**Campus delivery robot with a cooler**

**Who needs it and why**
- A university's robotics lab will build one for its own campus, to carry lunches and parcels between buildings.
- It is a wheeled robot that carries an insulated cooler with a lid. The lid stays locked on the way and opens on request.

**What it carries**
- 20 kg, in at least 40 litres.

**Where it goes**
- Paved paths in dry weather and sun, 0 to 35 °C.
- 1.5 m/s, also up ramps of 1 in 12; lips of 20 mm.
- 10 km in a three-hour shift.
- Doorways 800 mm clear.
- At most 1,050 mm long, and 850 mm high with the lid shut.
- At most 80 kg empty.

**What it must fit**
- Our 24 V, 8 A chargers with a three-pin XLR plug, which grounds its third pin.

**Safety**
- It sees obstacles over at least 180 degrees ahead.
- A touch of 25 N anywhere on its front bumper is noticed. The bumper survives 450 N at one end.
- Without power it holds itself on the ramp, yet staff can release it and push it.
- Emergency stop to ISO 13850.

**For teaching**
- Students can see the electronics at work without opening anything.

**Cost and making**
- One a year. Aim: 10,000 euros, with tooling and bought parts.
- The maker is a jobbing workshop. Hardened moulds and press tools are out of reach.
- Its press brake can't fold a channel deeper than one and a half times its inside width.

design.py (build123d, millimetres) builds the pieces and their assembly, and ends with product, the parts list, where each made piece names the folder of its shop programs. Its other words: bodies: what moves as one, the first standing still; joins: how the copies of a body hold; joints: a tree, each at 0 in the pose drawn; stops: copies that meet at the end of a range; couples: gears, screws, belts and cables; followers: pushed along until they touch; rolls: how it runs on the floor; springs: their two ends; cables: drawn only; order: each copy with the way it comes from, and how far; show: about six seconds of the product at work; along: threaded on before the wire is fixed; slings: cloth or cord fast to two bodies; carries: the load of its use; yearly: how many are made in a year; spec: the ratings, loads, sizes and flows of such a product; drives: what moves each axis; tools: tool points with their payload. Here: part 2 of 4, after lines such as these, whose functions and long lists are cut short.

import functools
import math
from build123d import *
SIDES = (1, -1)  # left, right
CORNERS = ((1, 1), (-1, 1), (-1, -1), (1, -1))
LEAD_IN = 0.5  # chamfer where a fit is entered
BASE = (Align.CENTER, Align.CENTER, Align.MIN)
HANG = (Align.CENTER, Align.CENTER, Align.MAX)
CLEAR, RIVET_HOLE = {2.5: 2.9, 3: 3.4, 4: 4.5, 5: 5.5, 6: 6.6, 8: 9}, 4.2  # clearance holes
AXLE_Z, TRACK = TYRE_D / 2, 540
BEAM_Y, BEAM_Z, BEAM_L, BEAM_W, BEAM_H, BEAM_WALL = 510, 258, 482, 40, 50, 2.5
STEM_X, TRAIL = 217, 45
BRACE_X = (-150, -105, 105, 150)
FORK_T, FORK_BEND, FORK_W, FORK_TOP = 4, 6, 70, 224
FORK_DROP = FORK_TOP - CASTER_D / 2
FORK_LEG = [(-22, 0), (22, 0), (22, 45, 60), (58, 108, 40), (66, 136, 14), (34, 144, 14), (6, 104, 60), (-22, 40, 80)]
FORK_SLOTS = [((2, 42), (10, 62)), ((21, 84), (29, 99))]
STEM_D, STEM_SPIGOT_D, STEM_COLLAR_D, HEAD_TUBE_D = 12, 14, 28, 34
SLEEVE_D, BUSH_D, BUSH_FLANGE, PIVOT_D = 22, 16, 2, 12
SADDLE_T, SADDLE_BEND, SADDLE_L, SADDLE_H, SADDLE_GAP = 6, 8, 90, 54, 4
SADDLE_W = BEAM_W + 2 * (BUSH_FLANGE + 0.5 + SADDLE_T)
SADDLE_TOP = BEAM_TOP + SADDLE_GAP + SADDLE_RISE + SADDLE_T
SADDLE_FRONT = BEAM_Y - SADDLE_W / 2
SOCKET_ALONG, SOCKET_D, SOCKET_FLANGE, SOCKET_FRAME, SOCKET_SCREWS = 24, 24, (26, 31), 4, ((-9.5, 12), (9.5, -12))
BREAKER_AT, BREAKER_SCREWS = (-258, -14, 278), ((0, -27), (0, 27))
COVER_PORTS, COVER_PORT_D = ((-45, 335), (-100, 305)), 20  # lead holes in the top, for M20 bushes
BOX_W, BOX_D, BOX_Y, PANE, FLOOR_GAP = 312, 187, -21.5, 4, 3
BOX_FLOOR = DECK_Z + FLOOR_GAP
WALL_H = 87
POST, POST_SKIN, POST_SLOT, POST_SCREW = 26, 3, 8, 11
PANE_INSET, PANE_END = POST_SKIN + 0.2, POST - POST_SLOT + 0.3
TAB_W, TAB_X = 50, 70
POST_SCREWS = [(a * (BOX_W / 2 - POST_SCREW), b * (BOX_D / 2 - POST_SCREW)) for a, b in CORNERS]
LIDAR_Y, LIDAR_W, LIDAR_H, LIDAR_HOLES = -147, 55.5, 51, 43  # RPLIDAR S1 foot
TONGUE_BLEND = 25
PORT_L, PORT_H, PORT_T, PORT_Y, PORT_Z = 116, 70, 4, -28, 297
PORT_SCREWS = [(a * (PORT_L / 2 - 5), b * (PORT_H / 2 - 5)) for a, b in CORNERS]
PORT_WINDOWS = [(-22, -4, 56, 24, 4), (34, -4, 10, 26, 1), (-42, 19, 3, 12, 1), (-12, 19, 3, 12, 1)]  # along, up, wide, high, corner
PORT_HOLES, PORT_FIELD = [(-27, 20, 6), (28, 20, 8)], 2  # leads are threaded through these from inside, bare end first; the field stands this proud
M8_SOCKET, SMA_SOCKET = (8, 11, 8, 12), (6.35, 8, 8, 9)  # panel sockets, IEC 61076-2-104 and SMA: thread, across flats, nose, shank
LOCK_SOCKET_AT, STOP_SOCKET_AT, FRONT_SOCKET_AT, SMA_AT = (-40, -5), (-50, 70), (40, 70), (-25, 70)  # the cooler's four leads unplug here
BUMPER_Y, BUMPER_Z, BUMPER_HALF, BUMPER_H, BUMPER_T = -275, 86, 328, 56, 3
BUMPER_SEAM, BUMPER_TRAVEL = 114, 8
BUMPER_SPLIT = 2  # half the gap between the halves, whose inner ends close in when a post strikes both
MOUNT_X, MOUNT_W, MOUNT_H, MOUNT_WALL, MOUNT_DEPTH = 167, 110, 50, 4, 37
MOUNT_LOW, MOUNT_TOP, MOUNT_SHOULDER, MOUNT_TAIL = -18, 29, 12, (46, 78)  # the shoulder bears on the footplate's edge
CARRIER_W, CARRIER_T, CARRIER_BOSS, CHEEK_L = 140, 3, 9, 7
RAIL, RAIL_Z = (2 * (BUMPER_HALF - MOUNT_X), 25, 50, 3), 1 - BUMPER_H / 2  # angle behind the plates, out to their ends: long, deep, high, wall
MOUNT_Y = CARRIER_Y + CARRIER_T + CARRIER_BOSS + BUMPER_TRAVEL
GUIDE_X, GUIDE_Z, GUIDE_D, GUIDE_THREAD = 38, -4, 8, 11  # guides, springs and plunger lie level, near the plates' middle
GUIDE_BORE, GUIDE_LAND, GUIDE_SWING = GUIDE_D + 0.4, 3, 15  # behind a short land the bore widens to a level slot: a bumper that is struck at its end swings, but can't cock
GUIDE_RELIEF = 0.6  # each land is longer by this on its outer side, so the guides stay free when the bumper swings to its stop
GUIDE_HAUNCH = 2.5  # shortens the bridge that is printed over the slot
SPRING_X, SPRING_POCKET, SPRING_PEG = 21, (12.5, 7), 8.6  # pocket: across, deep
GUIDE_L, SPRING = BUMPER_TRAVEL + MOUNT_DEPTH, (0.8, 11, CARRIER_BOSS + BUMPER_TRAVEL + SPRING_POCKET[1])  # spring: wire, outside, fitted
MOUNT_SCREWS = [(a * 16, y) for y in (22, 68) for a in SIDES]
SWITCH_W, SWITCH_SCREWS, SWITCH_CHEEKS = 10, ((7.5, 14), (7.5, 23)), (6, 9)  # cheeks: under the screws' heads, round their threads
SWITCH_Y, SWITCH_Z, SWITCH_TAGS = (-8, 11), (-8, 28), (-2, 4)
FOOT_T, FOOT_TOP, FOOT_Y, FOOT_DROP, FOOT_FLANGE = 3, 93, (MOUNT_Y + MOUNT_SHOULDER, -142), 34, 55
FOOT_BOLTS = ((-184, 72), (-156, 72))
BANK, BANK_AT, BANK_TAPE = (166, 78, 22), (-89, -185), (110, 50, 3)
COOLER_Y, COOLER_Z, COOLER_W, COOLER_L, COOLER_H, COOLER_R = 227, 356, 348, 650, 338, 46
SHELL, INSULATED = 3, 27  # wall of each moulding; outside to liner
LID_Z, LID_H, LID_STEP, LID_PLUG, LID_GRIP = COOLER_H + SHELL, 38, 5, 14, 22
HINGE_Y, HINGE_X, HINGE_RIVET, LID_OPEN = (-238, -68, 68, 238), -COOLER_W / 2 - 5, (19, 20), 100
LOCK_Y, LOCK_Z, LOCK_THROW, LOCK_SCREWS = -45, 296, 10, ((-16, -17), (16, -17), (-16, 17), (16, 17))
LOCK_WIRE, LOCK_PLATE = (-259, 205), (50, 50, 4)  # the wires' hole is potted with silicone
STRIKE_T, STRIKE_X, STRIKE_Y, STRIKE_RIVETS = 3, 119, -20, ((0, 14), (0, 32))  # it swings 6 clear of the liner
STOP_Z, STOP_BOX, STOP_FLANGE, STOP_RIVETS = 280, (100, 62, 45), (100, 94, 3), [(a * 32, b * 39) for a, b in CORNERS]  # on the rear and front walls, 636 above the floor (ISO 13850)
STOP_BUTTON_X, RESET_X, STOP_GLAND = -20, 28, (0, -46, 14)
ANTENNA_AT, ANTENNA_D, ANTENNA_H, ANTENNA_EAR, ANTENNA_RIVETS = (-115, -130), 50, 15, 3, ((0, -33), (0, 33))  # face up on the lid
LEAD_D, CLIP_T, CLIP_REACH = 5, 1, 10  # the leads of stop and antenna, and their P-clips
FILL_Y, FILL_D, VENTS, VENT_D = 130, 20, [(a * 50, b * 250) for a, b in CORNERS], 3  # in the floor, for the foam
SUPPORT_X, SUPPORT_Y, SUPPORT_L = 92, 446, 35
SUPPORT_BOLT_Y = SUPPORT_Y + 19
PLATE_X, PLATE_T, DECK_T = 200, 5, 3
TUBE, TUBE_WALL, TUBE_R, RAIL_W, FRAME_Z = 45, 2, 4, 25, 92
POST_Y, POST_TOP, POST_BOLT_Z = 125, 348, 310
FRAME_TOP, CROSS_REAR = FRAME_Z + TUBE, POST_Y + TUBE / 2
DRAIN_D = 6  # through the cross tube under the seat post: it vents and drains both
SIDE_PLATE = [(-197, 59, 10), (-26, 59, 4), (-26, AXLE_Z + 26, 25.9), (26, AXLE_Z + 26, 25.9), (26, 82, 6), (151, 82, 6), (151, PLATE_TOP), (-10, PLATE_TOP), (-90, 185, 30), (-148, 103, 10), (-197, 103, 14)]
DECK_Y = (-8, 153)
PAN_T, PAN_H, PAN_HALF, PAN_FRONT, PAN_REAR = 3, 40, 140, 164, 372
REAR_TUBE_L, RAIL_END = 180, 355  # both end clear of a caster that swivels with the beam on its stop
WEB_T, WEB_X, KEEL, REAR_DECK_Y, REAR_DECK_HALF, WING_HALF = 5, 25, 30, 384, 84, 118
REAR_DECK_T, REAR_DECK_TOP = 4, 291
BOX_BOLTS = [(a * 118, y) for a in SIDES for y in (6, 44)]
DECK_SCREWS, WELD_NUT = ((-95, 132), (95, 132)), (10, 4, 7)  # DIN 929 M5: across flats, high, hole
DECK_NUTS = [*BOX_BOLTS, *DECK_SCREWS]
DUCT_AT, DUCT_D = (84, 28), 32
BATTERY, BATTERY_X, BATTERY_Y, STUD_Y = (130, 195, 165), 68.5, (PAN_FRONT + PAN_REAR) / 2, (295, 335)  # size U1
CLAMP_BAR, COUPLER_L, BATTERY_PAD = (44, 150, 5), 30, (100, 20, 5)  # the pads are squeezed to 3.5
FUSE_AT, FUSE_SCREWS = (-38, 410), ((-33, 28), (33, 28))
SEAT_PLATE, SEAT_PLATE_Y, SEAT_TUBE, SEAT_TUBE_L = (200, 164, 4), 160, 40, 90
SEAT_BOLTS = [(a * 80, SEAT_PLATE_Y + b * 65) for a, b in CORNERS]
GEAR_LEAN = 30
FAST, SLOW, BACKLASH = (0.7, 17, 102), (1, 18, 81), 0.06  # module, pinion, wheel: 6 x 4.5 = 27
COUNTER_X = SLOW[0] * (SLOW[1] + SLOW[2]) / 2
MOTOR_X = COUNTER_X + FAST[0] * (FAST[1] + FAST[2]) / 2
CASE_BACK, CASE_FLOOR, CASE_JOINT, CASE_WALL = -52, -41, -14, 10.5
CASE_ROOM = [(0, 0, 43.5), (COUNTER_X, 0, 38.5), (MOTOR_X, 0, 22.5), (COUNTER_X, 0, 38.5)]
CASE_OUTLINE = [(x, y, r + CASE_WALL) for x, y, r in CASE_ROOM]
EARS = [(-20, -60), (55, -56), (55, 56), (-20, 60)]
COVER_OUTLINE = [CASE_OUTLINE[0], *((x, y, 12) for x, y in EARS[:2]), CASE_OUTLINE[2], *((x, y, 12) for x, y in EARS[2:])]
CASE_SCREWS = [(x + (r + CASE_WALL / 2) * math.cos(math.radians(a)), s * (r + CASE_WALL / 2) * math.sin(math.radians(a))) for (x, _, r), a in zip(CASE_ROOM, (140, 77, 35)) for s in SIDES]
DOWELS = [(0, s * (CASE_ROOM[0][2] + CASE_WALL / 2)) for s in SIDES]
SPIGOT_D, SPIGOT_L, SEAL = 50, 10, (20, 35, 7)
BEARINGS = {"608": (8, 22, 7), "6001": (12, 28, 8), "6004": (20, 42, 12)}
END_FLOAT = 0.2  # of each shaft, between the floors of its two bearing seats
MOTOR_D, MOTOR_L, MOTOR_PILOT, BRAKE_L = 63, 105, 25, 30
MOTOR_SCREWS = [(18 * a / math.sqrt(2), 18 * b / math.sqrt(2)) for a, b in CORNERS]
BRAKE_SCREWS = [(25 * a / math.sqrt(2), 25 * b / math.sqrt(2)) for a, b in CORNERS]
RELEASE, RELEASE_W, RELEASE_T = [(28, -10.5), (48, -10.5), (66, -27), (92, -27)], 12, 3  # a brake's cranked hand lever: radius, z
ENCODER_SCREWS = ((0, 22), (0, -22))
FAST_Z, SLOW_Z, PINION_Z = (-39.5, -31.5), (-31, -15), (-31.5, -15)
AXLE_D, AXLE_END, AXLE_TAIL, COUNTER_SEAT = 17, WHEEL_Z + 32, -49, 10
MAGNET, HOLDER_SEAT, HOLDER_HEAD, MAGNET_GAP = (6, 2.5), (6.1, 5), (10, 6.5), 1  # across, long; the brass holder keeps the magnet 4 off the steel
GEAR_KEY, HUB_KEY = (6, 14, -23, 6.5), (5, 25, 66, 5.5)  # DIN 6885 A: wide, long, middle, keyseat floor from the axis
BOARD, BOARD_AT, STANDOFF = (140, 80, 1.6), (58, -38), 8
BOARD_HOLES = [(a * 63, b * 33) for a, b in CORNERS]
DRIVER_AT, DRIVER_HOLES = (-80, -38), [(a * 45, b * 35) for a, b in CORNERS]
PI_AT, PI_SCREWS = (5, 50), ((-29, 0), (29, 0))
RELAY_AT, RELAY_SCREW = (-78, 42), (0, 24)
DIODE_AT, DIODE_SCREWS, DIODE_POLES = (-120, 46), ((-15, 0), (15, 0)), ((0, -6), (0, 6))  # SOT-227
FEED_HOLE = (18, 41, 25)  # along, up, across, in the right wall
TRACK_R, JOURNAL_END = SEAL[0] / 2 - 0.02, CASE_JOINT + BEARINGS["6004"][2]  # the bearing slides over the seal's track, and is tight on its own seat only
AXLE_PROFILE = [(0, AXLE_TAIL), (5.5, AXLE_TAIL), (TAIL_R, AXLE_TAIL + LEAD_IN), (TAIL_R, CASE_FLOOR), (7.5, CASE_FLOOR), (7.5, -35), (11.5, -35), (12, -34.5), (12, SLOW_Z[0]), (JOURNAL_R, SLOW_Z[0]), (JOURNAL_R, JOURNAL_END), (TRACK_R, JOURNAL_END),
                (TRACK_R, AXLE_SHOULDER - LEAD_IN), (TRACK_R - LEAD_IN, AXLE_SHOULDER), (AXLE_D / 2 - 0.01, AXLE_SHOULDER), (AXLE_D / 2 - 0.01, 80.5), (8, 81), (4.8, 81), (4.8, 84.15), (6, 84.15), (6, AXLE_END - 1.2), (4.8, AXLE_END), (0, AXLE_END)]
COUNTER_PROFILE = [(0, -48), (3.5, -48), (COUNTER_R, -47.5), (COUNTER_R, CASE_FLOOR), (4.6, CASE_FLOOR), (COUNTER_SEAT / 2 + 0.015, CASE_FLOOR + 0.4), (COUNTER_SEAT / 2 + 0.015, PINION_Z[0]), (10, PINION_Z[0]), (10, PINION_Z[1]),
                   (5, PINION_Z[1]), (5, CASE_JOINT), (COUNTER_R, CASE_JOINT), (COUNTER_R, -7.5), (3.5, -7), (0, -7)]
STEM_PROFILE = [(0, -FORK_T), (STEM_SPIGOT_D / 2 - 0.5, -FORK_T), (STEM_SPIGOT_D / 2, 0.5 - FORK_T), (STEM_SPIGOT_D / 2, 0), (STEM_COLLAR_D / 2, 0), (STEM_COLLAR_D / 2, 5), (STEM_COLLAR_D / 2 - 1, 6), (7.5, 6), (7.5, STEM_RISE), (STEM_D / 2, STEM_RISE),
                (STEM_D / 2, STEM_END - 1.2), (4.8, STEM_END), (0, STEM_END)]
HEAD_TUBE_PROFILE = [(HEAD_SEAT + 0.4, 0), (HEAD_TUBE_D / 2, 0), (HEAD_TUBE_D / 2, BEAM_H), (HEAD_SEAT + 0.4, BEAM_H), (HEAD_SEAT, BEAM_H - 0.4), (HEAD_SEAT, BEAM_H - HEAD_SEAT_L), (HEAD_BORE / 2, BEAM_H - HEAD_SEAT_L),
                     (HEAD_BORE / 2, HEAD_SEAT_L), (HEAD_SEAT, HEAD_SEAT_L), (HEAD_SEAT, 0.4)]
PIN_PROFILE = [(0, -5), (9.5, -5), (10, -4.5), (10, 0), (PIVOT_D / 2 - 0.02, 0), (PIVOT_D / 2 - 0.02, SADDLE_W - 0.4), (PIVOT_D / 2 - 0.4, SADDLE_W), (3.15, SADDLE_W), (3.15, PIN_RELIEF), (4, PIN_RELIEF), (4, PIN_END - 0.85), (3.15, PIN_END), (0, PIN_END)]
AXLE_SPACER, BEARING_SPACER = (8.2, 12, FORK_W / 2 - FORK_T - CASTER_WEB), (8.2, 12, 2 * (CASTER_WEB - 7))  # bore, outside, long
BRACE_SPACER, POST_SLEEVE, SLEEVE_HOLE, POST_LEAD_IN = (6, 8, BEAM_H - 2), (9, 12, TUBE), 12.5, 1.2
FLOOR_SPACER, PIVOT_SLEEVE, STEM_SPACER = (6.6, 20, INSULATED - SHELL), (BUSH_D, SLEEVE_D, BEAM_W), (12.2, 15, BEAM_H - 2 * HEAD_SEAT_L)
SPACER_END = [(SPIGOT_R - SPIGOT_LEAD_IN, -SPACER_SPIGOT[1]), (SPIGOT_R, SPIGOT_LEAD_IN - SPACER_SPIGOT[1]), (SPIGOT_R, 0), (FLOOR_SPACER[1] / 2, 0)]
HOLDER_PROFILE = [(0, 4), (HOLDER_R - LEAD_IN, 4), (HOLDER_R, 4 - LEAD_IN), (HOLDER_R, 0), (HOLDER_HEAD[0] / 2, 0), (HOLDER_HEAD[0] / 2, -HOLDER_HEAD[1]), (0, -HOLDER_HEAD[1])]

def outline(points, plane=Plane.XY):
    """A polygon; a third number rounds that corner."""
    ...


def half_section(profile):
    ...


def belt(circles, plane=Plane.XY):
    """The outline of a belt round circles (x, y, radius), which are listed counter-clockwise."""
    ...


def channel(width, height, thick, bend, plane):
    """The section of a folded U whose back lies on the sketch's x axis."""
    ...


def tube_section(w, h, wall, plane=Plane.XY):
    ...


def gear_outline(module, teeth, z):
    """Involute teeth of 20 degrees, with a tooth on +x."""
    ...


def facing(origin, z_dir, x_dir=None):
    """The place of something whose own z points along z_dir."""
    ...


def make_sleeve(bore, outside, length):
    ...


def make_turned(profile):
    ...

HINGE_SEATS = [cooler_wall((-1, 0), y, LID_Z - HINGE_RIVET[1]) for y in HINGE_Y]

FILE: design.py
def fork_leg(plane=Plane.XY):
    """One leg from the side: x runs back from the stem, y down from the crown."""
    with BuildSketch() as leg:
        add(outline(FORK_LEG))
        with Locations((TRAIL, FORK_DROP)):
            Circle(4.2, mode=Mode.SUBTRACT)
        for a, b in FORK_SLOTS:
            SlotCenterPoint(((a[0] + b[0]) / 2, (a[1] + b[1]) / 2), b, 8, mode=Mode.SUBTRACT)
    return plane * leg.face()


def make_right_fork_leg():  # a U this deep doesn't clear the brake's punch, so two legs are butt-welded at the crown
    with BuildPart() as leg:
        extrude(channel(FORK_W, 160, FORK_T, FORK_BEND, Plane.XZ), 100, both=True)
        extrude(fork_leg(Plane.YZ), FORK_W, dir=(1, 0, 0), mode=Mode.INTERSECT)
        Cylinder(STEM_SPIGOT_D / 2 + 0.1, 3 * FORK_T, mode=Mode.SUBTRACT)
    return leg.part


def make_left_fork_leg():
    with BuildPart() as leg:
        add(make_right_fork_leg())
        mirror(about=Plane.YZ, mode=Mode.REPLACE)
    return leg.part


def make_rear_beam():
    with BuildPart() as beam:
        extrude(tube_section(BEAM_W, BEAM_H, BEAM_WALL, Plane.YZ), BEAM_L / 2, both=True)
        with Locations(*((s * STEM_X, 0) for s in SIDES)):
            Hole(HEAD_TUBE_D / 2 + 0.1)
        with Locations(*((x, 0) for x in BRACE_X)):
            Hole(CLEAR[5] / 2)
            Cylinder(BRACE_SPACER[1] / 2 + 0.1, BEAM_H, align=HANG, mode=Mode.SUBTRACT)
        with Locations(Plane.XZ):
            Hole(SLEEVE_D / 2 + 0.125)
    return beam.part


def make_saddle():
    with BuildPart() as saddle:
        extrude(channel(SADDLE_W, SADDLE_H, SADDLE_T, SADDLE_BEND, Plane.YZ), SADDLE_L / 2, both=True)
        with Locations(Plane.XZ * Pos(0, SADDLE_TOP - BEAM_Z)):
            Hole(PIVOT_D / 2)
        chamfer(saddle.faces().sort_by(Axis.Y)[-1].inner_wires()[0].edges(), LEAD_IN)
    return saddle.part


# ---- Electronics box. The panes lie flat, as they are cut.

def box_plan():
    with BuildSketch() as sketch:
        RectangleRounded(BOX_W - 2 * PANE_INSET, BOX_D - 2 * PANE_INSET, 5)
        with Locations(*POST_SCREWS):
            Circle(CLEAR[3] / 2, mode=Mode.SUBTRACT)
    return sketch.sketch


def shifted(at, points):
    return [(at[0] + x, at[1] + y) for x, y in points]


def make_box_floor():
    with BuildPart() as floor:
        with BuildSketch():
            add(box_plan())
            with Locations(*((a * TAB_X, b * (BOX_D / 2 - PANE_INSET)) for a, b in CORNERS)):
                Rectangle(TAB_W + 0.4, 2 * PANE + 0.4, mode=Mode.SUBTRACT)
            with Locations(*((a * (BOX_W / 2 - PANE_INSET), 0) for a in SIDES)):
                Rectangle(2 * PANE + 0.4, TAB_W + 0.4, mode=Mode.SUBTRACT)
        extrude(amount=PANE)
        with Locations(*shifted((0, -BOX_Y), BOX_BOLTS)):
            Hole(CLEAR[5] / 2)
        with Locations(*shifted(BOARD_AT, BOARD_HOLES), *shifted(DRIVER_AT, DRIVER_HOLES), *shifted(PI_AT, PI_SCREWS), *shifted(RELAY_AT, [RELAY_SCREW]), *shifted(DIODE_AT, DIODE_SCREWS)):
            Hole(CLEAR[3] / 2)
        with Locations(*shifted((0, -BOX_Y), [DUCT_AT])):
            Hole(DUCT_D / 2)
    return floor.part


LIDAR_SCREWS = [(a * LIDAR_HOLES / 2, b * LIDAR_HOLES / 2) for a, b in CORNERS]


def make_box_top():
    with BuildPart() as top:
        with BuildSketch() as pane:
            add(box_plan())
            with Locations((0, LIDAR_Y - BOX_Y + 10)):
                RectangleRounded(LIDAR_W + 4, LIDAR_W + 24, 6)
            fillet(pane.vertices().sort_by_distance((0, PANE_INSET - BOX_D / 2, 0))[:2], TONGUE_BLEND)
        extrude(amount=PANE)
        with Locations(*shifted((0, LIDAR_Y - BOX_Y), LIDAR_SCREWS)):
            Hole(CLEAR[2.5] / 2)
    return top.part


def wall_pane(length, tabs):
    with BuildSketch() as sketch:
        Rectangle(length - 2 * PANE_END, WALL_H, align=(Align.CENTER, Align.MIN))
        with Locations(*((x, 0) for x in tabs)):
            Rectangle(TAB_W, 2 * PANE)
    return sketch.sketch


def make_box_front():
    with BuildPart() as pane:
        extrude(wall_pane(BOX_W, (-TAB_X, TAB_X)), PANE)
    return pane.part


def make_box_rear():
    with BuildPart() as pane:
        extrude(wall_pane(BOX_W, (-TAB_X, TAB_X)), PANE)
        with BuildSketch():  # vents
            with Locations((0, WALL_H / 2)), GridLocations(14, 0, 15, 1):
                SlotOverall(50, 5, rotation=90)
        extrude(amount=PANE, mode=Mode.SUBTRACT)
    return pane.part


PORT_AT = (PORT_Y - BOX_Y, PORT_Z - BOX_FLOOR - PANE)


def make_box_left():
    with BuildPart() as pane:
        extrude(wall_pane(BOX_D, (0,)), PANE)
        with BuildSketch():
            with Locations(PORT_AT):
                RectangleRounded(PORT_L - 22, PORT_H - 16, 6)
        extrude(amount=PANE, mode=Mode.SUBTRACT)
        with Locations(*shifted(PORT_AT, PORT_SCREWS)):
            Hole(CLEAR[3] / 2)
    return pane.part


def make_box_right():
    with BuildPart() as pane:
        extrude(wall_pane(BOX_D, (0,)), PANE)
        for *at, d in (FEED_HOLE, (*STOP_SOCKET_AT, M8_SOCKET[0] + 0.2), (*FRONT_SOCKET_AT, M8_SOCKET[0] + 0.2), (*SMA_AT, SMA_SOCKET[0] + 0.15)):
            with Locations(tuple(at)):
                Hole(d / 2)
    return pane.part


def make_corner_post():
    """Its outer corner is the origin; it stands on the floor pane, with a skirt round the pane's corner."""
    slot, back, leg = POST - POST_SLOT, POST_SKIN + PANE + 0.4, 11
    arm = [(POST, 0), (POST, POST_SKIN), (slot, POST_SKIN), (slot, back), (POST, back), (POST, leg)]
    with BuildPart() as post:
        extrude(outline([(0, 0, 8), *arm, *((y, x) for x, y in reversed(arm))]), WALL_H)
        extrude(outline([(0, 0, 8), *arm[:2], (POST_SKIN, POST_SKIN, 5), (POST_SKIN, POST), (0, POST)]), -PANE - 2)
        with Locations((POST_SCREW, POST_SCREW, 4), (POST_SCREW, POST_SCREW, WALL_H - 4)):
            Cylinder(2, 8, mode=Mode.SUBTRACT)
    return post.part


def make_connector_panel():
    with BuildPart() as panel:
        with BuildSketch():
            RectangleRounded(PORT_L, PORT_H, 4)
        extrude(amount=PORT_T)
        with BuildSketch(Plane.XY.offset(PORT_T)):
            RectangleRounded(PORT_L - 18, PORT_H - 10, 3)
        extrude(amount=PORT_FIELD)
        with BuildSketch():
            for u, v, wide, high, corner in PORT_WINDOWS:
                with Locations((u, v)):
                    RectangleRounded(wide, high, corner)
            with Locations(LOCK_SOCKET_AT), Locations((-7, 0)):  # seat of the lock's socket
                SlotCenterToCenter(14, 14, mode=Mode.SUBTRACT)
        extrude(amount=PORT_T + PORT_FIELD, mode=Mode.SUBTRACT)
        for u, v, d in [*PORT_HOLES, (*LOCK_SOCKET_AT, M8_SOCKET[0] + 0.3), *((u, v, CLEAR[3]) for u, v in PORT_SCREWS)]:
            with Locations((u, v)):
                Hole(d / 2)
    return panel.part


def make_lidar():
    with BuildPart() as lidar:
        with BuildSketch():
            RectangleRounded(LIDAR_W, LIDAR_W, 4)
        extrude(amount=20)
        revolve(half_section([(0, 20), (25.5, 20), (25.5, 36, 1), (23.5, 37), (23, LIDAR_H, 4), (0, LIDAR_H)]), Axis.Z)
        with BuildSketch(Plane.XZ.offset(LIDAR_W / 2)):
            with Locations((0, 10)):
                SlotOverall(30, 7)
        extrude(amount=-0.8, mode=Mode.SUBTRACT)
        with Locations(*LIDAR_SCREWS):
            Cylinder(1.25, 6, align=BASE, mode=Mode.SUBTRACT)
    return lidar.part


# ---- Bumper. Mount and carrier have z = 0 at the bumper's middle height.

def make_bumper_plate(length):
    with BuildPart() as plate:
        with BuildSketch():
            RectangleRounded(length, BUMPER_H, 1)
        extrude(amount=BUMPER_T)
    return plate.part


BUMPER_SPANS = ((BUMPER_SPLIT, BUMPER_HALF), (-BUMPER_SEAM + 0.5, -BUMPER_SPLIT), (-BUMPER_HALF, -BUMPER_SEAM - 0.5))


def make_left_bumper():
    return make_bumper_plate(BUMPER_SPANS[0][1] - BUMPER_SPANS[0][0])


def make_middle_bumper():
    return make_bumper_plate(BUMPER_SPANS[1][1] - BUMPER_SPANS[1][0])


def make_right_bumper():
    return make_bumper_plate(BUMPER_SPANS[2][1] - BUMPER_SPANS[2][0])


def make_bumper_rail():  # carries a knock on a plate's end to the carrier
    length, deep, high, wall = RAIL
    with BuildPart() as rail:
        extrude(outline([(0, 0), (deep, 0), (deep, wall), (wall, wall), (wall, high), (0, high)], Plane.YZ), length / 2, both=True)
    return rail.part


def make_bumper_carrier():
    """Its y is 0 at the face that is bonded to the rail."""
    with BuildPart() as carrier:
        with Locations((0, 0, 2)):
            Box(CARRIER_W, CARRIER_T, MOUNT_H + 2, align=(Align.CENTER, Align.MIN, Align.CENTER))
        with Locations(*((s * (MOUNT_W / 2 - MOUNT_WALL - 3.7), CARRIER_T, 2) for s in SIDES)):
            Box(3, CARRIER_BOSS - 1, MOUNT_H, align=(Align.CENTER, Align.MIN, Align.CENTER))
        with Locations(*(facing((s * GUIDE_X, CARRIER_T + CARRIER_BOSS, GUIDE_Z), (0, 1, 0)) for s in SIDES)):
            Cylinder(8.5, CARRIER_BOSS, align=HANG)
            Hole(3.5)
        with Locations(*(facing((s * SPRING_X, CARRIER_T, GUIDE_Z), (0, 1, 0)) for s in SIDES)):
            Cone(SPRING_PEG / 2, SPRING_PEG / 2 - LEAD_IN, CARRIER_BOSS, align=BASE)
    return carrier.part


MOUNT_SHELF, SWITCH_SEAT = FOOT_TOP - FOOT_T - BUMPER_Z, SWITCH_W / 2 + SWITCH_CHEEKS[0]


def make_bumper_mount():
    """Its y is 0 at the wall that stops the carrier. The block behind it is bolted under the footplate."""
    w, block, (tail, end), floor = MOUNT_W / 2, MOUNT_W / 2 - 4, MOUNT_TAIL, Plane.XY.offset(MOUNT_LOW)
    both = lambda half: outline(half + [(-x, *rest) for x, *rest in reversed(half)], floor)
    with BuildPart() as mount:
        extrude(both([(w - MOUNT_WALL, 0), (w - MOUNT_WALL, -CHEEK_L), (w, -CHEEK_L), (w, MOUNT_WALL, 3)]), MOUNT_TOP - MOUNT_LOW)
        extrude(both([(block, 1), (block, MOUNT_DEPTH, 3), (tail / 2, MOUNT_DEPTH, 4), (tail / 2, end, 5)]), MOUNT_SHELF - MOUNT_LOW)
        extrude(both([(block, 1), (block, MOUNT_SHOULDER)]), MOUNT_SHELF + FOOT_T + 1 - MOUNT_LOW)
        with Locations((SWITCH_SEAT, MOUNT_SHOULDER, MOUNT_LOW)):
            Box(SWITCH_W + sum(SWITCH_CHEEKS), MOUNT_SHOULDER + CHEEK_L, MOUNT_TOP - MOUNT_LOW, align=(Align.MAX, Align.MAX, Align.MIN))
        with Locations((0, MOUNT_SHOULDER, SWITCH_Z[0])):
            Box(SWITCH_W, MOUNT_SHOULDER + CHEEK_L, MOUNT_H, align=(Align.CENTER, Align.MAX, Align.MIN), mode=Mode.SUBTRACT)
        for x, relief, d, depth in ((GUIDE_X, GUIDE_RELIEF, GUIDE_BORE, GUIDE_LAND), (SPRING_X, 0, *SPRING_POCKET)):
            with BuildSketch(Plane.XZ):
                with Locations(*((s * (x + relief / 2), GUIDE_Z) for s in SIDES)):
                    if relief:
                        SlotCenterToCenter(relief, d)
                    else:
                        Circle(d / 2)
                    Rectangle(d * math.tan(math.pi / 8) + relief, d / 2, align=(Align.CENTER, Align.MIN))  # a flat roof, which prints as a bridge
            extrude(amount=-depth, mode=Mode.SUBTRACT)
        with BuildSketch(Plane.XZ.offset(-GUIDE_LAND)) as slots:
            with Locations(*((s * GUIDE_X, GUIDE_Z) for s in SIDES)):
                Rectangle(GUIDE_SWING, GUIDE_BORE)
            chamfer(slots.vertices().group_by(Axis.Y)[-1], GUIDE_HAUNCH)
        extrude(amount=-MOUNT_DEPTH, mode=Mode.SUBTRACT)
        with Locations(*MOUNT_SCREWS):
            Hole(CLEAR[5] / 2)
        with Locations(*(facing((0, y, z), (1, 0, 0)) for y, z in SWITCH_SCREWS)):
            Cylinder(1.1, SWITCH_W / 2 + SWITCH_CHEEKS[1], align=HANG, mode=Mode.SUBTRACT)
            Cylinder(1.6, SWITCH_SEAT, align=BASE, mode=Mode.SUBTRACT)
    return mount.part


def make_bumper_spring():
    return make_sleeve(SPRING[1] - 2 * SPRING[0], *SPRING[1:])


FOOT_HOLES = [(s * MOUNT_X + x, MOUNT_Y + y) for s in SIDES for x, y in MOUNT_SCREWS]
FOOT_LEN, FOOT_RELIEF = FOOT_Y[1] - FOOT_Y[0], PLATE_X - 2 * FOOT_T - 1


def foot_tread():
    return outline([(-FOOT_RELIEF, -FOOT_LEN, 4), (FOOT_RELIEF, -FOOT_LEN, 4), (FOOT_RELIEF, -1), (-FOOT_RELIEF, -1)])


def make_footplate():
    """Lies upside down, as it is folded, with y = 0 at its rear edge."""
    with BuildPart() as plate:
        extrude(channel(2 * PLATE_X, FOOT_DROP, FOOT_T, FOOT_T, Plane.XZ), FOOT_FLANGE)
        extrude(foot_tread(), FOOT_T)
        with Locations(*((x, y - FOOT_Y[1]) for x, y in FOOT_HOLES)):
            Hole(CLEAR[5] / 2)
        with Locations(*(Plane.YZ * Pos(y - FOOT_Y[1], FOOT_TOP - z) for y, z in FOOT_BOLTS)):
            Hole(CLEAR[8] / 2)
    return plate.part


def make_power_bank():
    with BuildPart() as bank:
        with BuildSketch():
            RectangleRounded(*BANK[:2], 10)
        extrude(amount=BANK[2])
        fillet(bank.edges().filter_by(Plane.XY), 5)
        with Locations((BANK[0] / 2, -20, BANK[2] / 2), (BANK[0] / 2, 20, BANK[2] / 2)):
            Box(16, 13, 6, mode=Mode.SUBTRACT)
    return bank.part

# ---- Frame: laser-cut plates lie flat, tubes lie along their own x

def ear_places():
    """The gearbox bolts on a side plate, (y, z)."""
    c, s = math.cos(math.radians(GEAR_LEAN)), math.sin(math.radians(GEAR_LEAN))
    return [(-u * s + v * c, AXLE_Z + u * c + v * s) for u, v in EARS]


def make_side_plate():
    with BuildPart() as plate:
        extrude(outline(SIDE_PLATE), PLATE_T)
        with Locations(*ear_places(), *FOOT_BOLTS):
            Hole(CLEAR[8] / 2)
        with Locations((95, 195)):  # lightening hole
            Hole(30)
    return plate.part


def make_deck():
    with BuildPart() as deck:
        extrude(outline([(a * (PLATE_X + PLATE_T - 2), DECK_Y[b > 0], 3) for a, b in CORNERS]), DECK_T)
        with Locations((0, POST_Y)):
            Box(TUBE + 0.4, TUBE + 0.4, 3 * DECK_T, mode=Mode.SUBTRACT)
        for at, d in ((DUCT_AT, DUCT_D + 0.5), *((at, WELD_NUT[2]) for at in DECK_NUTS)):
            with Locations(at):
                Hole(d / 2)
    return deck.part


def make_tube(length, w, h, cross_hole=None, hole_d=SLEEVE_HOLE):
    with BuildPart() as tube:
        extrude(tube_section(w, h, TUBE_WALL, Plane.YZ), length)
        if cross_hole:
            with Locations((cross_hole, 0)):
                Hole(hole_d / 2)
    return tube.part


CROSS_TUBE, SIDE_RAIL, REAR_TUBE = (2 * PLATE_X, TUBE, TUBE, PLATE_X, DRAIN_D), (RAIL_END - CROSS_REAR, RAIL_W, TUBE), (REAR_TUBE_L, RAIL_W, TUBE)
SEAT_POST, COOLER_POST = (POST_TOP - FRAME_TOP, TUBE, TUBE, POST_BOLT_Z - FRAME_TOP), (SEAT_TUBE_L, SEAT_TUBE, SEAT_TUBE, COOLER_Z - SEAT_PLATE[2] - POST_BOLT_Z)


def make_cross_tube():
    return make_tube(*CROSS_TUBE)


def make_side_rail():
    return make_tube(*SIDE_RAIL)


def make_rear_tube():
    return make_tube(*REAR_TUBE)


def make_seat_post():
    return make_tube(*SEAT_POST)


def make_cooler_post():
    with BuildPart() as post:
        add(make_tube(*COOLER_POST))
        chamfer(post.faces().sort_by(Axis.X)[-1].outer_wire().edges(), POST_LEAD_IN)
    return post.part


PAN_L, PAN_NOTCH = PAN_REAR - PAN_FRONT, 2 * PAN_T + 1.5


def make_battery_pan():
    with BuildPart() as pan:
        extrude(channel(2 * PAN_HALF, PAN_H, PAN_T, PAN_T, Plane.XZ), PAN_L / 2 - PAN_NOTCH, both=True)
        extrude(channel(PAN_L, PAN_H, PAN_T, PAN_T, Plane.YZ), PAN_HALF - PAN_NOTCH, both=True)
        with Locations(*((0, y - BATTERY_Y) for y in STUD_Y)):
            Hole(CLEAR[6] / 2)
    return pan.part


def make_rear_web():
    front, top = PAN_REAR + RAIL_W, REAR_DECK_TOP - REAR_DECK_T
    with BuildPart() as web:
        keel = [(front, FRAME_Z), (POST_Y - 15, FRAME_Z), (POST_Y - 15, FRAME_Z - 8, 4), (PAN_FRONT, FRAME_Z - KEEL, 20), (front + 18, FRAME_Z - KEEL, 20)]
        extrude(outline([*keel, (SADDLE_FRONT, SADDLE_TOP - SADDLE_H - 10, 10), (SADDLE_FRONT, top), (front, top)]), WEB_T)
        with Locations((front + 42, top - 55)):
            Hole(24)
    return web.part


def make_rear_deck():
    half = [(REAR_DECK_HALF, REAR_DECK_Y, 6), (REAR_DECK_HALF, SUPPORT_Y - 2, 6), (WING_HALF, SUPPORT_Y - 2, 4), (WING_HALF, SADDLE_FRONT, 4)]
    with BuildPart() as deck:
        extrude(outline(half + [(-x, y, r) for x, y, r in reversed(half)]), REAR_DECK_T)
        with Locations(*((s * SUPPORT_X, SUPPORT_BOLT_Y) for s in SIDES)):
            Hole(CLEAR[6] / 2)
        with Locations(*shifted(FUSE_AT, FUSE_SCREWS)):
            Hole(2)
    return deck.part


def make_plate(size, radius, holes, d):
    with BuildPart() as plate:
        with BuildSketch():
            RectangleRounded(*size[:2], radius)
            with Locations(*holes):
                Circle(d / 2, mode=Mode.SUBTRACT)
        extrude(amount=size[2])
    return plate.part


STUD_MID, CLAMP_Y, STUD_PLATE = sum(STUD_Y) / 2, BATTERY_Y + 20, (26, 66, 2)


def make_cooler_plate():
    return make_plate(SEAT_PLATE, 12, shifted((0, -SEAT_PLATE_Y), SEAT_BOLTS), CLEAR[6])


def make_battery_clamp():
    return make_plate(CLAMP_BAR, 6, [(0, y - CLAMP_Y) for y in STUD_Y], CLEAR[6])


def make_stud_plate():
    return make_plate(STUD_PLATE, 6, [(0, y - STUD_MID) for y in STUD_Y], CLEAR[6])


def make_lock_plate():  # takes the lock's screws behind the liner's wall
    return make_plate(LOCK_PLATE, 4, LOCK_SCREWS, 3)


STRIKE_W, STRIKE_FOOT, STRIKE_DROP = 26, 41, 45
STRIKE_WINDOW = (16, 17, LID_Z - LID_PLUG - LOCK_Z - 0.5)  # wide, high, below the lid


def make_strike():
    with BuildPart() as strike:
        extrude(outline([(0, 0, 2 * STRIKE_T), (STRIKE_FOOT, 0), (STRIKE_FOOT, STRIKE_T), (STRIKE_T, STRIKE_T, STRIKE_T), (STRIKE_T, STRIKE_DROP), (0, STRIKE_DROP)], Plane.YZ), STRIKE_W / 2, both=True)
        with Locations((0, 0, STRIKE_WINDOW[2])):
            Box(STRIKE_WINDOW[0], 10, STRIKE_WINDOW[1], mode=Mode.SUBTRACT)
        with Locations(*STRIKE_RIVETS):
            Hole(RIVET_HOLE / 2)
    return strike.part


def make_head_tube():
    return make_turned(HEAD_TUBE_PROFILE)


def make_caster_stem():
    return make_turned(STEM_PROFILE)


def make_pivot_pin():
    return make_turned(PIN_PROFILE)


def make_pivot_sleeve():
    with BuildPart() as sleeve:
        add(make_sleeve(*PIVOT_SLEEVE))
        chamfer(sleeve.edges().filter_by(GeomType.CIRCLE).group_by(SortBy.RADIUS)[0], LEAD_IN)
    return sleeve.part


def make_axle_spacer():
    return make_sleeve(*AXLE_SPACER)


def make_bearing_spacer():
    return make_sleeve(*BEARING_SPACER)


def make_stem_spacer():
    return make_sleeve(*STEM_SPACER)


def make_brace_spacer():  # keeps the brace's screw from crushing the beam
    return make_sleeve(*BRACE_SPACER)


def make_post_sleeve():  # pins the two posts together, and keeps the cross bolt from crushing them
    with BuildPart() as sleeve:
        add(make_sleeve(*POST_SLEEVE))
        chamfer(sleeve.edges().filter_by(GeomType.CIRCLE).group_by(SortBy.RADIUS)[-1], LEAD_IN)
    return sleeve.part


def make_floor_spacer():  # its spigots set the liner in the shell while the foam rises
    bore, _, length = FLOOR_SPACER
    end = [(bore / 2, SPACER_END[0][1]), *SPACER_END]
    return make_turned(end + [(r, length - z) for r, z in reversed(end)])


# ---- Gearmotor. It is packed with grease; cover, motor and encoder are bedded in flange sealant.

# Bores: x, diameter, z of the floor. The housing's are cut from its floor downward, the cover's from the joint upward.
SEAT = {name: sizes[1] + 0.01 for name, sizes in BEARINGS.items()}  # H7: the bearings are pressed on their shafts, and slide into these
CASE_BORES = [(0, SEAT["6001"], CASE_FLOOR - BEARINGS["6001"][2] - END_FLOAT), (0, 21, CASE_BACK), (COUNTER_X, SEAT["608"], CASE_FLOOR - BEARINGS["608"][2] - END_FLOAT), (COUNTER_X, 16, CASE_FLOOR - 8), (MOTOR_X, MOTOR_PILOT, CASE_BACK)]
COVER_BORES = [(0, SEAT["6004"], JOURNAL_END), (0, SEAL[1], SPIGOT_L - 4), (0, 24, SPIGOT_L), (COUNTER_X, SEAT["608"], CASE_JOINT + BEARINGS["608"][2]), (COUNTER_X, 16, CASE_JOINT + 8)]
HEAD_POCKET, DOWEL_SEAT, DOWEL_DEPTH, CASE_THREAD, ENCODER_THREAD = (8, 4.5), 3.97, 7, 14, 7
SEAL_LEAD_IN, DOWEL_LEAD_IN = 0.8, 0.3


def mouths(part, places, z):
    """The narrowest round edge at a height about each of the places."""
    rims = part.edges().filter_by(GeomType.CIRCLE).filter_by(lambda e: e.is_closed)
    return [min((e for e in rims if (e.arc_center - Vector(x, y, z)).length < 0.01), key=lambda e: e.radius) for x, y in places]


def make_gearbox_housing():
    with BuildPart() as case:
        extrude(belt(CASE_OUTLINE, Plane.XY.offset(CASE_BACK)), CASE_JOINT - CASE_BACK, dir=(0, 0, 1))
        extrude(belt(CASE_ROOM, Plane.XY.offset(CASE_FLOOR)), CASE_JOINT - CASE_FLOOR, dir=(0, 0, 1), mode=Mode.SUBTRACT)
        for x, d, z in CASE_BORES:
            with Locations((x, 0, z)):
                Cylinder(d / 2, CASE_FLOOR - z, align=BASE, mode=Mode.SUBTRACT)
        chamfer(mouths(case, [(0, 0), (COUNTER_X, 0)], CASE_FLOOR) + mouths(case, [(MOTOR_X, 0)], CASE_BACK), LEAD_IN)
        with Locations(*((MOTOR_X + x, y, CASE_FLOOR) for x, y in MOTOR_SCREWS)):
            CounterBoreHole(CLEAR[4] / 2, HEAD_POCKET[0] / 2, HEAD_POCKET[1], 20)
        for places, d, depth, z in ((CASE_SCREWS, 4, CASE_THREAD, CASE_JOINT), (DOWELS, DOWEL_SEAT, DOWEL_DEPTH, CASE_JOINT), (ENCODER_SCREWS, 3, ENCODER_THREAD, CASE_BACK)):
            with Locations(*((x, y, z) for x, y in places)):
                Hole(d / 2, depth)
        chamfer(mouths(case, DOWELS, CASE_JOINT), DOWEL_LEAD_IN)
    return case.part


def make_gearbox_cover():
    with BuildPart() as cover:
        extrude(belt(COVER_OUTLINE), CASE_JOINT, dir=(0, 0, 1))
        Cylinder(SPIGOT_D / 2, SPIGOT_L, align=BASE)
        for x, d, z in COVER_BORES:
            with Locations((x, 0, CASE_JOINT)):
                Cylinder(d / 2, z - CASE_JOINT, align=BASE, mode=Mode.SUBTRACT)
        chamfer(mouths(cover, [(0, 0), (COUNTER_X, 0)], CASE_JOINT), LEAD_IN)
        chamfer(mouths(cover, [(0, 0)], JOURNAL_END), SEAL_LEAD_IN)
        with Locations(*CASE_SCREWS):
            CounterBoreHole(CLEAR[4] / 2, HEAD_POCKET[0] / 2, HEAD_POCKET[1])
        with Locations(*EARS):
            Hole(4)
        with Locations(*((x, y, CASE_JOINT) for x, y in DOWELS)):
            Hole(2.01, DOWEL_DEPTH)
        chamfer(mouths(cover, DOWELS, CASE_JOINT), DOWEL_LEAD_IN)
    return cover.part


def key_outline(key, x):
    with BuildSketch(Plane.YZ.offset(x)) as sketch:
        with Locations((0, key[2])):
            SlotOverall(key[1], key[0], rotation=90)
    return sketch.sketch


def make_axle():
    with BuildPart() as axle:
        revolve(half_section(AXLE_PROFILE), Axis.Z)
        for key in (GEAR_KEY, HUB_KEY):
            extrude(key_outline(key, key[3]), 6, dir=(1, 0, 0), mode=Mode.SUBTRACT)
        with Locations((0, 0, AXLE_TAIL)):  # seat of the magnet holder
            Hole(HOLDER_SEAT[0] / 2, HOLDER_SEAT[1])
    return axle.part


def make_magnet_holder():
    """Its shoulder, at z = 0, lies on the axle's inner end."""
    with BuildPart() as holder:
        revolve(half_section(HOLDER_PROFILE), Axis.Z)
        with Locations((0, 0, -HOLDER_HEAD[1])):
            Hole(HOLDER_SEAT[0] / 2, MAGNET[1])
    return holder.part


def make_axle_seal():
    """As it is sold: its rubber jacket is larger than the bore, its lip smaller than the shaft."""
    r, outside, wide = SEAL[0] / 2, SEAL[1] / 2 + 0.1, SEAL[2]
    return make_turned([(r + 0.5, 0), (outside, 0), (outside, wide), (r + 0.5, wide), (r + 0.5, 3), (r - 0.3, 1.2)])


def make_key(key):
    with BuildPart() as piece:
        extrude(key_outline(key, key[3]), key[0], dir=(1, 0, 0))
    return piece.part


def make_countershaft():
    with BuildPart() as shaft:
        extrude(gear_outline(*SLOW[:2], PINION_Z[0]), PINION_Z[1] - PINION_Z[0], dir=(0, 0, 1))
        revolve(half_section([(min(r, 6), z) for r, z in COUNTER_PROFILE]), Axis.Z)
    return shaft.part


def gear_blank(stage, faces, bore, hub_d, hub_z):
    tip = stage[0] * (stage[2] + 2) / 2
    return [(bore / 2 + 0.4, faces[0]), (tip, faces[0]), (tip, faces[1]), *([(hub_d / 2, faces[1]), (hub_d / 2, hub_z)] if hub_d else []), (bore / 2 + 0.4, hub_z), (bore / 2, hub_z - 0.4), (bore / 2, faces[0] + 0.4)]


COUNTER_GEAR_PROFILE, AXLE_GEAR_PROFILE = gear_blank(FAST, FAST_Z, COUNTER_SEAT, 0, FAST_Z[1]), gear_blank(SLOW, SLOW_Z, 20.03, 26, CASE_JOINT)
GEAR_KEYWAY = 12.8


def make_gear(stage, faces, profile):
    with BuildPart() as gear:
        extrude(gear_outline(stage[0], stage[2], faces[0]), faces[1] - faces[0], dir=(0, 0, 1))
        Cylinder(15, 100, mode=Mode.SUBTRACT)
        revolve(half_section([(min(r, 16), z) for r, z in profile]), Axis.Z)
    return gear.part


def make_counter_gear():
    return make_gear(FAST, FAST_Z, COUNTER_GEAR_PROFILE)


def make_axle_gear():
    with BuildPart() as gear:
        add(make_gear(SLOW, SLOW_Z, AXLE_GEAR_PROFILE))
        Box(GEAR_KEYWAY, GEAR_KEY[0], 100, align=(Align.MIN, Align.CENTER, Align.CENTER), mode=Mode.SUBTRACT)
    return gear.part


BRUSH_Z = -80


def make_motor_stator():
    r = MOTOR_D / 2
    with BuildPart() as stator:
        revolve(half_section([(5.03, 3), (MOTOR_PILOT / 2 - LEAD_IN, 3), (MOTOR_PILOT / 2 - 0.02, 3 - LEAD_IN), (MOTOR_PILOT / 2 - 0.02, 0), (r, 0), (r, -MOTOR_L), (4.03, -MOTOR_L), (4.03, -91), (21, -91), (21, -14), (5.03, -14)]), Axis.Z)
        with Locations(*(facing((0, s * 25, BRUSH_Z), (0, s, 0)) for s in SIDES), facing((-25, 0, BRUSH_Z), (-1, 0, 0))):  # brush caps, lead outlet
            Cylinder(8, 13, align=BASE)
        with Locations(*MOTOR_SCREWS, *((x, y, -MOTOR_L) for x, y in BRAKE_SCREWS)):
            Hole(2, 12)
    return stator.part


def make_motor_rotor():
    with BuildPart() as rotor:
        revolve(half_section([(0, 11), (5, 11), (5, -14.2), (8, -14.2), (8, -17), (20.5, -17), (20.5, -70), (6, -70), (6, -74), (12, -74), (12, -86), (6, -86), (6, -90.8), (4, -90.8), (4, -MOTOR_L - 9), (0, -MOTOR_L - 9)]), Axis.Z)
        extrude(gear_outline(*FAST[:2], 11), 10, dir=(0, 0, 1))  # pinion, cut on the shaft
        with Locations((5, 0, -MOTOR_L - 1)):  # flat for the brake disc
            Box(4, 10, 10, align=HANG, mode=Mode.SUBTRACT)
    return rotor.part


def make_brake_body():
    with BuildPart() as brake:
        revolve(half_section([(6, 0), (30, 0), (30, -BRAKE_L), (0, -BRAKE_L), (0, -11), (6, -11), (6, -7.2), (21, -7.2), (21, -1.8), (6, -1.8)]), Axis.Z)
        lever = [(-r, z) for r, z in RELEASE]  # hand release, for pushing the robot
        extrude(outline(lever + [(x, z - RELEASE_T) for x, z in reversed(lever)], Plane.XZ), RELEASE_W / 2, both=True)
        with Locations(*(facing((x, y, -BRAKE_L), (0, 0, -1)) for x, y in BRAKE_SCREWS)):
            CounterBoreHole(CLEAR[4] / 2, 3.8, 5)
    return brake.part


def make_brake_disc():
    with BuildPart() as disc:
        with BuildSketch(Plane.XY.offset(-7)):
            Circle(20)
            Circle(4.02, mode=Mode.SUBTRACT)
            with Locations((5.02, 0)):
                Rectangle(4, 10)
        extrude(amount=5)
    return disc.part


def make_encoder():
    with BuildPart() as encoder:
        with BuildSketch():
            SlotOverall(54, 14, rotation=90)
            with Locations(*ENCODER_SCREWS):
                Circle(CLEAR[3] / 2, mode=Mode.SUBTRACT)
        extrude(amount=-3)
        Cylinder(15, 12, align=HANG)
        Hole(HOLDER_HEAD[0] / 2 + 1, CASE_BACK - AXLE_TAIL + HOLDER_HEAD[1] + MAGNET_GAP)
    return encoder.part


# ---- Electrics and other bought units

def make_carrier_board():
    with BuildPart() as board:
        Box(*BOARD, align=BASE)
        with Locations(*BOARD_HOLES):
            Hole(1.6)
    return board.part


def make_module(size, rows, parts):
    """A small board on socket strips (x, y, wide, long), with its larger parts (x, y, wide, long, high) on top."""
    with BuildPart() as module:
        for x, y, wide, long in rows:
            with Locations((x, y)):
                Box(wide, long, 11, align=BASE)
        with Locations((0, 0, 11)):
            Box(*size, 1.6, align=BASE)
        for x, y, *part in parts:
            with Locations((x, y, 12.6)):
                Box(*part, align=BASE)
    return module.part


MCU_ROWS, GPS_ROWS, IMU_ROWS = [(s * 12.7, -2, 2.5, 48.3) for s in SIDES], [(0, -16, 17.8, 2.5)], [(s * 8.9, 0, 2.5, 15.2) for s in SIDES]


def make_microcontroller():
    return make_module((28, 54), MCU_ROWS, [(0, 14, 18, 25, 3.2), (0, -24, 8, 6, 3), (0, -12, 5, 5, 1)])


def make_satellite_receiver():
    return make_module((40, 36), GPS_ROWS, [(20, -7, 14, 6.4, 6.4), (0, 0, 16, 12, 2.4)])


def make_inertial_module():
    return make_module((23, 25), IMU_ROWS, [(0, 0, 5, 4, 1.2)])


def make_motor_driver():
    with BuildPart() as driver:
        add(make_plate((101, 81, 1.6), 3, DRIVER_HOLES, 3.2))
        with Locations((0, 32, 1.6)):  # screw terminals
            Box(66, 13, 16, align=BASE)
        with Locations((-14, 8, 1.6), (14, 8, 1.6)):
            Cylinder(9, 26, align=BASE)
        with Locations((0, -34, 1.6)):  # signal plug
            Box(20, 7, 9, align=BASE)
        with Locations(*((s * (30 + 4 * k), -3, 1.6) for s in SIDES for k in range(5))):  # cooling fins
            Box(1.5, 48, 18, align=BASE)
    return driver.part


def make_computer():
    with BuildPart() as computer:
        with BuildSketch():
            RectangleRounded(92, 62, 7)
        extrude(amount=30)
        fillet(computer.edges().group_by(Axis.Z)[-1], 4)
        with Locations(*((46, y, 14) for y in (-19, 0, 19))):  # USB and network sockets
            Box(6, 15, 15, mode=Mode.SUBTRACT)
        with Locations((-30, -31, 12)):  # supply socket
            Box(9, 6, 4, mode=Mode.SUBTRACT)
        with Locations(*PI_SCREWS):
            Cylinder(1.5, 6, align=BASE, mode=Mode.SUBTRACT)
    return computer.part


def make_contactor():
    with BuildPart() as relay:
        Box(34, 34, 38, align=BASE)
        with Locations((0, 20)):
            Box(16, 20, 2, align=BASE)
        with Locations(RELAY_SCREW):
            Hole(CLEAR[3] / 2)
        with Locations((-10, 0, 38), (10, 0, 38)):  # power blades
            Box(1.2, 9.5, 10, align=BASE)
        with Locations((0, -11, 38), (0, 11, 38)):  # coil blades
            Box(6.3, 0.8, 9, align=BASE)
    return relay.part


def make_return_diode():
    with BuildPart() as diode:
        add(make_plate((38, 25, 2), 3, DIODE_SCREWS, 4.2))
        Box(20, 25, 10, align=BASE)
        with Locations(*DIODE_POLES):
            Box(14, 8, 12, align=BASE)
    return diode.part


TERMINAL, TERMINAL_THREAD = (35, 75, 12), 12
TERMINALS = [(TERMINAL[0], s * TERMINAL[1]) for s in SIDES]


def make_battery():
    with BuildPart() as battery:
        Box(*BATTERY, align=BASE)
        fillet(battery.edges(), 4)
        with Locations(*((x, y, BATTERY[2] + TERMINAL[2]) for x, y in TERMINALS)):
            Cylinder(9, TERMINAL[2], align=HANG)
            Hole(3, TERMINAL_THREAD)
    return battery.part


FUSE_TONGUE, FUSE_OUTLET = 2, (52, 0, 10)


def make_battery_fuse():
    """Its tongue lies on a battery's terminal at the origin, its body on the battery's top."""
    with BuildPart() as fuse:
        with BuildSketch():
            with Locations((8, 0)):
                SlotCenterToCenter(16, 16)
            Circle(CLEAR[6] / 2, mode=Mode.SUBTRACT)
        extrude(amount=FUSE_TONGUE)
        with Locations((12, 0, -TERMINAL[2])):
            Box(50, 24, 18, align=(Align.MIN, Align.CENTER, Align.MIN))
        with Locations(FUSE_OUTLET):
            Cylinder(5, 4, align=HANG)
    return fuse.part


BREAKER_STUDS = ((-13, -28), (13, 28))


def make_breaker():
    with BuildPart() as breaker:
        add(make_plate((46, 72, 9), 6, BREAKER_SCREWS, CLEAR[4]))
        with Locations((0, 0, 9)):
            Box(44, 36, 20, align=BASE)
        with Locations(*((x, y, 9) for x, y in BREAKER_STUDS)):
            Cylinder(5.5, 7, align=BASE)
            Cylinder(3, 14, align=BASE)
        with Locations((2, -6, 29)):  # reset lever
            Box(30, 12, 9, align=BASE)
        fillet(breaker.edges().group_by(Axis.Z)[-1], 2)
    return breaker.part


FUSE_WAYS, FUSE_TERMINALS = (-24, -8, 8, 24), (-28, -14, 0, 14, 28)


def make_fuse_block():
    with BuildPart() as fuses:
        add(make_plate((80, 68, 3), 3, FUSE_SCREWS, CLEAR[4]))
        with Locations((0, 1, 3)):
            Box(80, 42, 39, align=BASE)
        with Locations((0, -20, 26)):
            Box(64, 8, 20, mode=Mode.SUBTRACT)
        with Locations(*((x, -18, 16) for x in FUSE_WAYS)):  # blade fuses
            Box(12, 4, 16, align=BASE)
        with Locations(*((x, -27, 3) for x in FUSE_TERMINALS)):
            Cylinder(4, 6, align=BASE)
    return fuses.part


def make_charge_socket():
    with BuildPart() as socket:
        add(make_plate((*SOCKET_FLANGE, 2), 3.5, SOCKET_SCREWS, 3.2))
        Cylinder(11.7, 20, align=HANG)
        with BuildSketch(Plane.XY.offset(2)):
            Circle(10)
            Circle(8, mode=Mode.SUBTRACT)
            with PolarLocations(4, 3, 90):
                Circle(1.3)
        extrude(amount=-12, mode=Mode.SUBTRACT)
    return socket.part


def make_socket_frame():
    with BuildPart() as frame:
        add(make_plate((*SOCKET_FLANGE, SOCKET_FRAME), 3.5, SOCKET_SCREWS, 3))
        Hole(SOCKET_D / 2)
    return frame.part


def make_stop_box():
    with BuildPart() as box:
        add(make_plate(STOP_FLANGE, 6, STOP_RIVETS, RIVET_HOLE))
        with BuildSketch():
            RectangleRounded(*STOP_BOX[:2], 6)
        extrude(amount=STOP_BOX[2])
        fillet(box.edges().group_by(Axis.Z)[-1], 3)
        with Locations(facing(STOP_GLAND, (0, 1, 0))):  # cable gland
            Cylinder(7, 20, align=BASE)
    return box.part


def make_stop_button():
    return make_turned([(0, 0), (14.5, 0), (14.5, 9), (9, 10), (9, 18), (20, 20), (20, 28, 4), (0, 32)])


def make_reset_button():
    return make_turned([(0, 0), (14.5, 0), (14.5, 10, 1), (11.5, 10), (11.5, 8), (0, 8)])


def make_antenna():
    with BuildPart() as puck:
        revolve(half_section([(0, 0), (ANTENNA_D / 2, 0), (ANTENNA_D / 2 - 1, ANTENNA_H, 6), (0, ANTENNA_H)]), Axis.Z)
        with BuildSketch():
            SlotCenterToCenter(2 * ANTENNA_RIVETS[1][1], 14, rotation=90)
            with Locations(*ANTENNA_RIVETS):
                Circle(RIVET_HOLE / 2, mode=Mode.SUBTRACT)
        extrude(amount=ANTENNA_EAR)
    return puck.part


def make_lead_clip():
    """A P-clip: its rivet is at the origin, and the lead runs along y."""
    loop = LEAD_D / 2 + CLIP_T
    with BuildPart() as clip:
        with BuildSketch(Plane.XZ):
            with Locations((CLIP_REACH, 0)):
                Rectangle(CLIP_REACH + 5, CLIP_T, align=(Align.MAX, Align.MIN))
            with Locations((CLIP_REACH, loop)):
                Circle(loop + 0.05)
                Circle(LEAD_D / 2 + 0.05, mode=Mode.SUBTRACT)
            Rectangle(3 * CLIP_REACH, CLIP_T, align=(Align.CENTER, Align.MAX), mode=Mode.SUBTRACT)
        extrude(amount=5, both=True)
        Hole(RIVET_HOLE / 2)
    return clip.part


def make_panel_socket(d, across, nose, shank):
    """Its hexagon bears on the panel at z = 0."""
    with BuildPart() as socket:
        extrude(hexagon(across), 2)
        Cylinder(d / 2, nose, align=BASE)
        Cylinder(d / 2, shank, align=HANG)
        with Locations((0, 0, nose)):
            Hole(d / 2 - 1.2, 2)
    return socket.part


BUSH_THREAD = 11


def make_cover_bushing():
    r = COVER_PORT_D / 2
    return make_turned([(r - 2, 2.5, 1.2), (r + 2.5, 2.5, 1), (r + 2.5, 0), (r, 0), (r, -BUSH_THREAD), (r - 2, -BUSH_THREAD)])


def make_bushing(d, grip, length):
    """A snap bushing for a hole of diameter d; its flange stands on z = 0, and four slits let its barb spring in."""
    r = d / 2 - 0.1
    with BuildPart() as bushing:
        revolve(half_section([(r - 1.2, 1.5), (r + 2, 1.5), (r + 2, 0), (r, 0), (r, -grip - 0.2), (r + 0.5, -grip - 0.2), (r, -grip - 2.6), (r, -length), (r - 1.2, -length)]), Axis.Z)
        with PolarLocations(r, 4):
            Box(6, 2, length, align=HANG, mode=Mode.SUBTRACT)
    return bushing.part


def make_fill_plug():
    with BuildPart() as plug:
        add(make_bushing(FILL_D, SHELL, 8))
        Cylinder(FILL_D / 2, 1.5, align=BASE)
    return plug.part


def make_cable_clip():
    with BuildPart() as clip:
        Box(28, 20, 1.5, align=BASE)
        extrude(outline([(-12.5, 1), (-11, 1), (-11, 9, 1), (11, 9), (11, 5), (12.5, 5), (12.5, 10.5, 1), (-12.5, 10.5, 2.5)], Plane.XZ), 5, both=True)
    return clip.part


def make_pad(w, l, h):
    with BuildPart() as pad:
        Box(w, l, h, align=BASE)
    return pad.part


def make_switch_body():
    with BuildPart() as switch:
        with Locations((0, SWITCH_Y[0], SWITCH_Z[0])):
            Box(SWITCH_W - 0.2, SWITCH_Y[1] - SWITCH_Y[0], SWITCH_Z[1] - SWITCH_Z[0], align=(Align.CENTER, Align.MIN, Align.MIN))
        with Locations(*((0, y, SWITCH_Z[1]) for y in SWITCH_TAGS)):  # solder tags
            Box(4.8, 0.8, 6, align=BASE)
        with Locations(*(facing((0, y, z), (1, 0, 0)) for y, z in SWITCH_SCREWS)):
            Hole(1.55)
        with Locations(facing((0, SWITCH_Y[0], GUIDE_Z), (0, 1, 0))):
            Cylinder(2.05, 2, align=BASE, mode=Mode.SUBTRACT)
            with Locations((0, 0, 2)):
                Cylinder(3.05, 2 + BUMPER_TRAVEL + 0.5, align=BASE, mode=Mode.SUBTRACT)
    return switch.part


def make_switch_plunger():
    tip = -CARRIER_BOSS - BUMPER_TRAVEL - SWITCH_Y[0]
    return make_turned([(0, tip), (1.5, tip), (2, tip + 0.5), (2, 2), (3, 2), (3, 4), (0, 4)])


LOCK_L, LOCK_AXIS = 44, -24


def make_lock_case():
    with BuildPart() as lock:
        with Locations((0, 0, -2)):
            add(make_plate((LOCK_L, 44, 2), 3, LOCK_SCREWS, CLEAR[3]))
        Box(LOCK_L, 24, 10 - LOCK_AXIS, align=HANG)
        with Locations((LOCK_L / 2 - 4, 0, LOCK_AXIS)):
            Box(10, 10.2, 10.2, mode=Mode.SUBTRACT)
            with Locations((-4 - (LOCK_THROW + 4) / 2, 0)):
                Box(LOCK_THROW + 4, 13.2, 13.2, mode=Mode.SUBTRACT)
            Box(16, 10.2, 10.2, mode=Mode.SUBTRACT)
        with Locations((0, 0, LOCK_AXIS)):
            Cylinder(2.1, LOCK_L, rotation=(0, 90, 0), mode=Mode.SUBTRACT)
    return lock.part

def make_lock_bolt():
    tip, back = LOCK_L / 2 + LOCK_THROW, LOCK_L / 2 - 8
    with BuildPart() as bolt:
        extrude(outline([(back, -5), (tip, -5), (tip, -4), (tip - LOCK_THROW, 5), (back, 5)], Plane.XY.offset(LOCK_AXIS)), 5, both=True)
        with Locations((back - 2, 0, LOCK_AXIS)):
            Box(4, 13, 13)
        with Locations(facing((-LOCK_L / 2 - 3, 0, LOCK_AXIS), (1, 0, 0))):  # release knob: the lid can be opened from inside
            Cylinder(2, LOCK_L / 2 + back, align=BASE)
            Cylinder(7, 6, align=HANG)
    return bolt.part


HINGE_L, HINGE_LEAF, HINGE_KNUCKLE = 56, 3, 4.5
HINGE_FACE = -HINGE_X - COOLER_W / 2  # from the pin to the cooler's side
HINGE_LOW = Pos(-HINGE_X, -HINGE_Y[0], -LID_Z) * HINGE_SEATS[0].location  # the shell's wall, seen from the pin
HINGE_HIGH = facing((HINGE_FACE, 0, HINGE_RIVET[1]), (-1, 0, 0), (0, -1, 0))


def make_hinge_base():
    with BuildPart() as leaf:
        with Locations(HINGE_LOW):
            with Locations((0, -2)):
                Box(HINGE_L, 32, HINGE_LEAF, align=BASE)
            with Locations(*((s * HINGE_RIVET[0], 0) for s in SIDES)):
                Hole(RIVET_HOLE / 2)
        for s in SIDES:
            with Locations((0, s * (HINGE_L / 4 + 4))):
                Cylinder(HINGE_KNUCKLE, HINGE_L / 2 - 8, rotation=(90, 0, 0))
                with Locations((3.2, 0)):
                    Box(2.4, HINGE_L / 2 - 8, 8, align=HANG)
        Cylinder(2.5, HINGE_L - 2, rotation=(90, 0, 0))
    return leaf.part
